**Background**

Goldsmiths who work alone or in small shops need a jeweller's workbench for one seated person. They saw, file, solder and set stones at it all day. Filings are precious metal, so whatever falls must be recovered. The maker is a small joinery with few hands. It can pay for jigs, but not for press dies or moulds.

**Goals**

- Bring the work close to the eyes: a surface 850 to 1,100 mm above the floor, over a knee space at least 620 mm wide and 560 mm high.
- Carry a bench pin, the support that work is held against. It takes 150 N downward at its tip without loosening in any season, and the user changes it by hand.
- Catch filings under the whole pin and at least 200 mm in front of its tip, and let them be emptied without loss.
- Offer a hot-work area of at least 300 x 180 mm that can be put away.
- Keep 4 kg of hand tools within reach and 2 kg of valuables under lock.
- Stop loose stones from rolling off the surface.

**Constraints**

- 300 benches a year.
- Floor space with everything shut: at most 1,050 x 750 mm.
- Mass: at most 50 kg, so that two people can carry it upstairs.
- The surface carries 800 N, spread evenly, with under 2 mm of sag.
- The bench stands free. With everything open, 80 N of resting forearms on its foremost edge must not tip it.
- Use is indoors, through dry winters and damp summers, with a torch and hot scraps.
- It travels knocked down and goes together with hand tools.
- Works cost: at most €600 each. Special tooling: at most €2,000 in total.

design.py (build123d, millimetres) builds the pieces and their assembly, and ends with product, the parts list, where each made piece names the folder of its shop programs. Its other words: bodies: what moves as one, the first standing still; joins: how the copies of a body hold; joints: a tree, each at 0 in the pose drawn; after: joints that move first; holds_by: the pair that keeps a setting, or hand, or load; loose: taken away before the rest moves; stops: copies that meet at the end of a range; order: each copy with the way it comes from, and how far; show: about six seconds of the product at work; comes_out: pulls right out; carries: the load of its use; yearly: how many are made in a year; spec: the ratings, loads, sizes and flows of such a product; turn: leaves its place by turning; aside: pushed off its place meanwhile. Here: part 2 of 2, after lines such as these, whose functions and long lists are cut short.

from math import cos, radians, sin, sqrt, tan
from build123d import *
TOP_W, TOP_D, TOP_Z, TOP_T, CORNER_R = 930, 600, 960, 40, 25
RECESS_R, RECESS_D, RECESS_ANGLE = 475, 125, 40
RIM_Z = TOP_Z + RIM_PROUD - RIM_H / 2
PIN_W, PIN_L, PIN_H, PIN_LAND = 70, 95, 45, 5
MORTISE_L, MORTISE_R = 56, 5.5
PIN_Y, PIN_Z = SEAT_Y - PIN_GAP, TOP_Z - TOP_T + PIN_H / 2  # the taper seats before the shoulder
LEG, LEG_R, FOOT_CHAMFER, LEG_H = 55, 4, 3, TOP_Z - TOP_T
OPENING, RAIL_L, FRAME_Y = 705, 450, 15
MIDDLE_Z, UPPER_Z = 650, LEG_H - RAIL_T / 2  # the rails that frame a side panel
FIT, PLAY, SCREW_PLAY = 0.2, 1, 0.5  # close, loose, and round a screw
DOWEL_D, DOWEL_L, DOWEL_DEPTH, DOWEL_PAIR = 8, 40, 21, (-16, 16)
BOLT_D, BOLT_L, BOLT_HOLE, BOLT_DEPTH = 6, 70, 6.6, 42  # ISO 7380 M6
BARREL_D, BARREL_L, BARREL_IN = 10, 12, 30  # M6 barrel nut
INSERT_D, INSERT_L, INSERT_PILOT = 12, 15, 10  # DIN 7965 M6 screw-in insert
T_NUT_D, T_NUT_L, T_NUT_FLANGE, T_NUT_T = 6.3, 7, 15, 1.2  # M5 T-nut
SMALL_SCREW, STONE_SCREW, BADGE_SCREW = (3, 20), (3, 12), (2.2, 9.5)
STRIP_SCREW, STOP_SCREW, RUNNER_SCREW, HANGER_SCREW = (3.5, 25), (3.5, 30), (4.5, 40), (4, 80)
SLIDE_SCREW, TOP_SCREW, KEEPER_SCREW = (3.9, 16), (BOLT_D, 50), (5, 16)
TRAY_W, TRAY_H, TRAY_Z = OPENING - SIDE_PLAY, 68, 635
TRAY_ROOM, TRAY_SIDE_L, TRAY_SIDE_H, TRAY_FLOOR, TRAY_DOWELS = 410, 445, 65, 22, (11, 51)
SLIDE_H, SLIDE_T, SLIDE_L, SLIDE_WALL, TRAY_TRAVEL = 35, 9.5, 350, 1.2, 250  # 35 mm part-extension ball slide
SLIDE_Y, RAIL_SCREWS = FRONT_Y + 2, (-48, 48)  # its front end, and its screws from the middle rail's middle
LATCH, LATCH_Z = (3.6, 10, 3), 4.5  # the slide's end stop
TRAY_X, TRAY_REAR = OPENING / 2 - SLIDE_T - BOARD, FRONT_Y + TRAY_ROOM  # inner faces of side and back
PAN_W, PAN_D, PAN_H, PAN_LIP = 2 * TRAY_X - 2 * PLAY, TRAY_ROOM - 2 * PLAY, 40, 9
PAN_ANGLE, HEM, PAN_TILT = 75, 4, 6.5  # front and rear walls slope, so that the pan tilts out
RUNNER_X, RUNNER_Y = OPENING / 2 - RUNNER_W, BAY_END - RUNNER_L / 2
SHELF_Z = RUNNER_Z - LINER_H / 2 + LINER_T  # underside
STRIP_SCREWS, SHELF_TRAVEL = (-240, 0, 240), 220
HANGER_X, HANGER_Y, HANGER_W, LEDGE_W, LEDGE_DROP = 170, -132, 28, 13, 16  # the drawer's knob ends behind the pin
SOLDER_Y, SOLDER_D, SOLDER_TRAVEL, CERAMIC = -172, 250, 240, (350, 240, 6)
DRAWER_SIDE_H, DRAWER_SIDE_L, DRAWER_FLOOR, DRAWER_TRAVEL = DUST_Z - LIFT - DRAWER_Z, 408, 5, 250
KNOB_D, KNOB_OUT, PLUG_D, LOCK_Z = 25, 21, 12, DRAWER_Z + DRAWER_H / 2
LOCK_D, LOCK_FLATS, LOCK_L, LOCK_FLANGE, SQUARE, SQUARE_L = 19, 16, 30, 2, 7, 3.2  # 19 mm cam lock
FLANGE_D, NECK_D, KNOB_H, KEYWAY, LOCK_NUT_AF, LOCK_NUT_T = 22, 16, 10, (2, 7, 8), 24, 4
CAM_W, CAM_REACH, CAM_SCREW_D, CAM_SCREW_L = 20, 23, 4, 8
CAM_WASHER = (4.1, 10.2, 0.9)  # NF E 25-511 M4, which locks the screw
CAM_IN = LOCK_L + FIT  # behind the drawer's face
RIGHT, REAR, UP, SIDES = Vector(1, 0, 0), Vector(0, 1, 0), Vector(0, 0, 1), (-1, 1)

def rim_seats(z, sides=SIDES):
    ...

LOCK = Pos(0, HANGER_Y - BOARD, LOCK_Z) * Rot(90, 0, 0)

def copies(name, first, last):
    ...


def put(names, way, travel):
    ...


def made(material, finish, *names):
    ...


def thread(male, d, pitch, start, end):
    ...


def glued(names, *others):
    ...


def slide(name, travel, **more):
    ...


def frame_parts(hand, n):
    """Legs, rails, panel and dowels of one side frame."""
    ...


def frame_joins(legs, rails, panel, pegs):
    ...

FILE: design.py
def frame_steps(legs, rails, panel, pegs):
    return [{"put": legs[:1]}, put(pegs[:6], REAR, 30), put(rails, REAR, 30), put(panel, REAR, 480),
            put(pegs[6:], REAR, 30), put(legs[1:], REAR, 30)]


def box_parts(box):
    return [f"{box} {part}-1" for part in ("side left", "back", "bottom", "side right", "front")]


def box_joins(box):
    left, back, bottom, right, front = box_parts(box)
    return glued([front, back], left, right) + glued([bottom], front, back, left, right)

def box_steps(box):
    left, _, bottom, right, _ = box_parts(box)
    return [put([bottom], -REAR, 20), put([left], -RIGHT, 20), put([right], RIGHT, 20)]


LEFT_FRAME, RIGHT_FRAME = frame_parts("left", 1), frame_parts("right", 2)
ZINC_STEEL = {"material": "steel", "finish": "zinc steel"}
KNOB_LOCK = {"bought": f"keyed knob cam lock {LOCK_D} x {LOCK_L}, quarter turn", "material": "zinc",
             "finish": "#4a4130 paint"}  # plated dark bronze
BALL_SLIDE = {"bought": f"ball-bearing drawer slide {SLIDE_H} x {SLIDE_T} x {SLIDE_L}, {TRAY_TRAVEL} travel, 45 kg a pair",
              **ZINC_STEEL}
DRAWER = box_parts("Drawer") + ["Lock barrel-1", "Lock nut-1"]
KNOB = ["Lock knob-1", "Lock cam-1", "Cam washer-1", "Cam screw-1"]
DRAWER_OPEN = {"aside": {name: [0, -240, 0] for name in DRAWER + KNOB}}

product = {
    "name": "Jeweller's workbench",
    "yearly": 300,
    "pieces": {  # what is glued is varnished or oiled after gluing; each piece lists that coat for itself
        **made("beech", "beech", "Front leg left", "Front leg right", "Rear leg left", "Rear leg right",
               "Top rail", "Middle rail", "Lower rail", "Foot rail", "Floor bar", "Shelf runner left", "Shelf runner right",
               "Hanger left", "Hanger right", "Bench pin", "Shelf strip", "Stop block",
               "Tray front", "Tray side left", "Tray side right", "Tray back",
               "Drawer front", "Drawer side left", "Drawer side right", "Drawer back"),
        **made("plywood", "plywood", "Top core", "Shelf", "Tray bottom", "Drawer bottom"),
        **made("plywood", "cherry", "Side panel", "Back panel"),  # stained veneer
        **made("plywood", "black paint", "Dust board"),
        **made("PVC", "light grey plastic", "Groove liner"),
        **made("phenolic laminate", "#7bbeaa plastic", "Face laminate"),
        **made("phenolic laminate", "#c9b48f plastic", "Backing laminate"),
        **made("aluminium 6063-T6", "aluminium", "Rim", "Stone strip"),
        **made("steel DC01", "#2b302c paint", "Pan"),
        **made("structural steel S355", "blackened steel", "Keeper", "Lock cam"),
        **made("stainless steel 304", "stainless steel", "Soldering tray"),
        **made("brass C260", "brass", "Badge"),
        "Soldering plate": {"bought": "ceramic fibre board, cut to {} x {} x {}".format(*CERAMIC), "material": "ceramic",
                            "finish": "white ceramic", "grams": 170},
        "Slide outer": {**BALL_SLIDE, "grams": 160},
        "Slide inner": {**BALL_SLIDE, "grams": 120},
        "Slide latch": {**BALL_SLIDE, "material": "PA6", "finish": "black plastic"},
        "Lock barrel": {**KNOB_LOCK, "threads": thread(True, LOCK_D, 1, (0, 0, 0), (0, 0, -LOCK_L))},
        "Lock knob": {**KNOB_LOCK,
                      "threads": thread(False, CAM_SCREW_D, 0.7, (0, 0, -CAM_IN - SQUARE_L), (0, 0, CAM_SCREW_L - CAM_IN))},
        "Lock nut": {"bought": f"cam lock nut M{LOCK_D} x 1", **ZINC_STEEL,
                     "threads": thread(False, LOCK_D, 1, (0, 0, 0), (0, 0, -LOCK_NUT_T))},
        "Cam washer": {"bought": "serrated lock washer {} x {} x {}".format(*CAM_WASHER),
                       **ZINC_STEEL},
        "Cam screw": {"bought": f"ISO7380 M{CAM_SCREW_D}x{CAM_SCREW_L}"},
        "Dowel": {"bought": f"fluted beech dowel {DOWEL_D} x {DOWEL_L}", "material": "beech", "finish": "beech"},
        "Bolt": {"bought": f"ISO7380 M{BOLT_D}x{BOLT_L}"},
        "Top screw": {"bought": "ISO7380 M{}x{}".format(*TOP_SCREW)},
        "Keeper screw": {"bought": "ISO7380 M{}x{}".format(*KEEPER_SCREW)},
        "Insert": {"bought": f"screw-in insert for wood DIN 7965 M{BOLT_D} x {INSERT_L}", **ZINC_STEEL,
                   "threads": thread(True, INSERT_D, -4, (0, 0, 0), (0, 0, -INSERT_L))
                   + thread(False, BOLT_D, 1, (0, 0, 0), (0, 0, -INSERT_L))},
        "Tee nut": {"bought": f"four-prong T-nut M{KEEPER_SCREW[0]} x {T_NUT_L}", "material": "steel", "finish": "blackened steel",
                    "threads": thread(False, KEEPER_SCREW[0], 0.8, (0, 0, T_NUT_T), (0, 0, T_NUT_T - T_NUT_L))},
        "Washer": {"bought": f"ISO7089 M{BOLT_D}"},
        "Barrel nut": {"bought": f"barrel nut M{BOLT_D}, {BARREL_D} x {BARREL_L}", **ZINC_STEEL,
                       "threads": thread(False, BOLT_D, 1, (-BARREL_D / 2, 0, 0), (BARREL_D / 2, 0, 0))},
        **{f"{use} screw": {"bought": "WOOD {}x{}".format(*size)} for use, size in dict(
            Rim=SMALL_SCREW, Stone=STONE_SCREW, Stop=STOP_SCREW, Hanger=HANGER_SCREW, Runner=RUNNER_SCREW, Strip=STRIP_SCREW).items()},
        "Slide screw": {"bought": "TAPPING {}x{}".format(*SLIDE_SCREW)},
        "Badge screw": {"bought": "TAPPING {}x{}".format(*BADGE_SCREW), "finish": "blackened steel"},
    },
    "bodies": {
        "frame": [],
        "pin": ["Bench pin-1"],
        "sweeps tray": box_parts("Tray") + copies("Dowel", 33, 36) + copies("Slide inner", 1, 2) + copies("Slide screw", 7, 12),
        "pan": ["Pan-1"],
        "shelf": ["Shelf-1", "Shelf strip-1", *copies("Strip screw", 1, 3),
                  *copies("Stop block", 1, 2), *copies("Stop screw", 1, 4)],
        "drawer": DRAWER,
        "lock": KNOB,
        "soldering tray": ["Soldering tray-1", "Soldering plate-1"],
    },
    "joins": [
        *glued(["Face laminate-1", "Backing laminate-1"], "Top core-1"),
        *frame_joins(*LEFT_FRAME), *frame_joins(*RIGHT_FRAME), *box_joins("Tray"), *box_joins("Drawer"),
        *glued(copies("Dowel", 25, 26) + copies("Dowel", 29, 30), "Foot rail-1"),
        *glued(copies("Dowel", 27, 28) + copies("Dowel", 31, 32), "Back panel-1"),
        *glued(copies("Dowel", 33, 34), "Tray front-1", "Tray side left-1"),
        *glued(copies("Dowel", 35, 36), "Tray front-1", "Tray side right-1"),
        *glued(["Dowel-37"], "Top rail-1"), *glued(["Dowel-38"], "Top rail-2"),
        *glued(["Groove liner-1"], "Shelf runner left-1"), *glued(["Groove liner-2"], "Shelf runner right-1"),
        *glued(["Shelf strip-1"], "Shelf-1"), *glued(["Dust board-1"], "Hanger left-1", "Hanger right-1"),
        *[[nut, "Dust board-1", "press"] for nut in copies("Tee nut", 1, 2)],
        ["Soldering plate-1", "Soldering tray-1", "rests"],
    ],

    "joints": [
        {"name": "pin", "type": "turn-slide", "on": "frame", "moves": "pin", "at": [0, PIN_Y, PIN_Z], "axis": [0, -1, 0],
         "range": {"slide": [0, RECESS_D + MORTISE_L], "turn": [0, 180]}, "after": {"pin.slide": MORTISE_L},
         "comes_out": True, "holds_by": ["Bench pin-1", "Top core-1"]},
        slide("sweeps tray", TRAY_TRAVEL, at=[(OPENING - SLIDE_T) / 2, SLIDE_Y, MIDDLE_Z],
              holds_by=["Slide inner-2", "Slide outer-2"]),  # shut, by the slide's own detent
        slide("shelf", SHELF_TRAVEL, at=[0, RUNNER_Y, SHELF_Z]),
        slide("drawer", DRAWER_TRAVEL, at=[0, HANGER_Y, LOCK_Z], after={"lock": 90}),
        slide("soldering tray", SOLDER_TRAVEL, at=[0, SOLDER_Y, LEG_H - LEDGE_DROP]),
        {"name": "pan", "type": "turn-slide", "on": "sweeps tray", "moves": "pan",  # tilted on its rear lip, then drawn forward
         "at": [0, TRAY_REAR + PAN_LIP - PLAY, TRAY_Z + TRAY_SIDE_H], "about": [-1, 0, 0],
         "axis": [0, -cos(radians(PAN_TILT)), sin(radians(PAN_TILT))], "range": {"turn": [0, PAN_TILT], "slide": [0, TOP_D]},
         "after": {"sweeps tray": TRAY_TRAVEL, "pan.turn": PAN_TILT}, "loose": True},
        {"name": "lock", "type": "hinge", "on": "drawer", "moves": "lock", "at": list(LOCK.position), "axis": [0, 1, 0],
         "range": [0, 90], "holds_by": ["Lock knob-1", "Lock barrel-1"]},  # by the lock's own wafers and stop lug
    ],
    "stops": [
        {"joint": "pin.slide", "at": 0, "between": ["Bench pin-1", "Top core-1"]},
        {"joint": "sweeps tray", "at": 0, "between": ["Slide inner-2", "Slide outer-2"]},
        {"joint": "sweeps tray", "at": TRAY_TRAVEL, "between": ["Slide inner-2", "Slide latch-2"]},
        {"joint": "shelf", "at": 0, "between": ["Shelf-1", "Back panel-1"]},
        {"joint": "shelf", "at": SHELF_TRAVEL, "between": ["Stop block-2", "Shelf runner right-1"]},
        {"joint": "drawer", "at": 0, "between": ["Drawer front-1", "Hanger right-1"]},
        {"joint": "drawer", "at": DRAWER_TRAVEL, "between": ["Drawer back-1", "Keeper-1"]},
        {"joint": "soldering tray", "at": 0, "between": ["Soldering tray-1", "Back panel-1"]},
        {"joint": "soldering tray", "at": SOLDER_TRAVEL, "between": ["Soldering tray-1", "Keeper screw-2"]},
        {"joint": "pan.turn", "at": 0, "between": ["Pan-1", "Tray front-1"]},
    ],
    "order": [
        {"group": "left frame", "steps": frame_steps(*LEFT_FRAME) + [put(copies("Insert", 5, 6), -RIGHT, 20)]},
        {"group": "right frame", "steps": frame_steps(*RIGHT_FRAME) + [put(copies("Insert", 7, 8), RIGHT, 20)]},

        {"group": "drawer", "steps": [
            {"put": ["Drawer back-1"]}, *box_steps("Drawer"), put(["Drawer front-1"], -REAR, 20),
            put(["Lock barrel-1", "Lock knob-1"], -REAR, 50), put(["Lock nut-1"], REAR, 30),
            put(["Lock cam-1"], REAR, 10), put(["Cam washer-1"], REAR, 10), put(["Cam screw-1"], REAR, 20)]},
        {"group": "drawer case", "steps": [
            {"put": ["Dust board-1"]}, put(copies("Tee nut", 1, 2), UP, 10),
            put(["Hanger left-1"], -RIGHT, 20), put(["Hanger right-1"], RIGHT, 20)]},
        {"group": "top", "steps": [  # core and laminates are pressed oversize, then routed and drilled as one
            {"put": ["Top core-1"]}, put(["Face laminate-1"], UP, 10), put(["Backing laminate-1"], -UP, 10),
            put(copies("Insert", 1, 4), -UP, 20), put(["Rim-1"], UP, 30), put(["Rim-2"], UP, 30),
            *[put([f"Rim screw-{n}"], place.z_axis.direction, 30) for n, place in enumerate(rim_seats(RIM_Z), 1)],
            put(["Stone strip-1"], UP, 10), put(copies("Stone screw", 1, 2), UP, 30),
            put(["@drawer case"], -UP, 30), put(copies("Hanger screw", 1, 6), -UP, 90)]},
        {"group": "shelf", "steps": [
            {"put": ["Shelf-1"]}, put(["Shelf strip-1"], UP, 10), put(copies("Strip screw", 1, 3), -UP, 40)]},
        {"group": "sweeps tray", "steps": [
            {"put": ["Tray back-1"]}, *box_steps("Tray"), put(copies("Dowel", 33, 36), -REAR, 30),
            put(["Tray front-1"], -REAR, 30),
            put(["Slide inner-1"], -RIGHT, 20), put(copies("Slide screw", 7, 9), -RIGHT, 30),
            put(["Slide inner-2"], RIGHT, 20), put(copies("Slide screw", 10, 12), RIGHT, 30), put(["Pan-1"], UP, 70)]},
        {"group": "soldering tray", "steps": [{"put": ["Soldering tray-1"]}, put(["Soldering plate-1"], UP, 20)]},
        {"put": ["@left frame"]},
        put(copies("Dowel", 25, 28), RIGHT, 30), put(["Foot rail-1", "Back panel-1"], RIGHT, 30),
        put(copies("Dowel", 29, 32), RIGHT, 30), put(["@right frame"], RIGHT, 30),
        put(copies("Barrel nut", 1, 4), REAR, 20), put(copies("Barrel nut", 5, 6), -UP, 30),
        put(["Washer-1", "Washer-2", "Washer-5"], -RIGHT, 10), put(["Bolt-1", "Bolt-2", "Bolt-5"], -RIGHT, 110),
        put(["Washer-3", "Washer-4", "Washer-6"], RIGHT, 10), put(["Bolt-3", "Bolt-4", "Bolt-6"], RIGHT, 110),
        put(["Floor bar-1"], -RIGHT, 30), put(copies("Washer", 11, 12), -RIGHT, 10), put(copies("Top screw", 5, 6), -RIGHT, 60),
        put(["Floor bar-2"], RIGHT, 30), put(copies("Washer", 13, 14), RIGHT, 10), put(copies("Top screw", 7, 8), RIGHT, 60),
        put(["Shelf runner left-1"], RIGHT, 10), put(copies("Runner screw", 1, 2), RIGHT, 60),
        put(["Shelf runner right-1"], -RIGHT, 10), put(copies("Runner screw", 3, 4), -RIGHT, 60),
        put(["Groove liner-1", "Slide outer-1", "Slide latch-1"], RIGHT, 30), put(copies("Slide screw", 1, 3), RIGHT, 30),
        put(["Groove liner-2", "Slide outer-2", "Slide latch-2"], -RIGHT, 30), put(copies("Slide screw", 4, 6), -RIGHT, 30),
        put(["Badge-1"], -REAR, 10), put(copies("Badge screw", 1, 2), -REAR, 20),
        put(copies("Dowel", 37, 38), UP, 30), put(["@top"], UP, 120),
        *[{"put": copies(name, n, n + 1), "path": [[0, 0, -60], [50 * s, 0, 0]]}
          for name, firsts in (("Washer", (7, 9)), ("Top screw", (1, 3))) for n, s in zip(firsts, SIDES)],
        put(["@soldering tray"], -REAR, 600), put(["@drawer"], -REAR, 560),
        {"put": ["Keeper-1"], "path": [[0, 0, -5], [0, -150, 0], [0, 0, 100]], **DRAWER_OPEN},
        {"put": copies("Keeper screw", 1, 2), "path": [[0, 0, -30], [0, -150, 0], [0, 0, 120]], **DRAWER_OPEN},
        put(["@shelf"], -REAR, 560), put(copies("Stop block", 1, 2), -UP, 20), put(copies("Stop screw", 1, 4), -UP, 40),
        {**put(["@sweeps tray"], -REAR, 560), "aside": {"Slide latch-1": [0, 0, -LATCH_Z], "Slide latch-2": [0, 0, LATCH_Z]}},
        put(["Bench pin-1"], -REAR, 60),
    ],
    "show": [
        {"move": {"sweeps tray": TRAY_TRAVEL, "lock": 90}, "seconds": 1},
        {"move": {"shelf": SHELF_TRAVEL, "drawer": DRAWER_TRAVEL, "pin.slide": PIN_L}, "seconds": 1},
        {"move": {"drawer": 0, "shelf": 0, "pin.turn": 180}, "seconds": 0.8},
        {"move": {"soldering tray": SOLDER_TRAVEL, "lock": 0, "pin.slide": 0}, "seconds": 0.8},
        {"move": {"soldering tray": 0, "pan.turn": PAN_TILT}, "seconds": 0.8},
        {"move": {"pan.slide": 150}, "seconds": 0.5},
        {"move": {"pan.slide": 0}, "seconds": 0.5},
        {"move": {"pan.turn": 0}, "seconds": 0.4},
        {"move": {"sweeps tray": 0}, "seconds": 0.8},
    ],
    "carries": [
        {"on": ["Top core-1"], "newtons": 1000},  # it lies on the laminate, and the whole glued top bears it
        {"on": ["Bench pin-1"], "newtons": 200},
        {"on": ["Foot rail-1"], "newtons": 300},
        {"on": ["Shelf-1"], "newtons": 50},
        {"on": ["Drawer bottom-1"], "newtons": 30},
        {"on": ["Tray front-1"], "newtons": 100},
        {"on": ["Soldering plate-1"], "newtons": 30},
    ],
    "spec": {
        "size": [TOP_W, None, TOP_Z],
        "grams": 46300,
        "loads": [{"on": "Bench pin-1", "newtons": 200, "way": [0, 0, -1], "at": [0, PIN_Y - PIN_L, LEG_H + PIN_LAND]}],
        "work": [{"drive": name, "by": "hand", "out": name, "travel": travel}
                 for name, travel in (("sweeps tray", TRAY_TRAVEL), ("shelf", SHELF_TRAVEL), ("drawer", DRAWER_TRAVEL),
                                      ("soldering tray", SOLDER_TRAVEL))],
    },
}
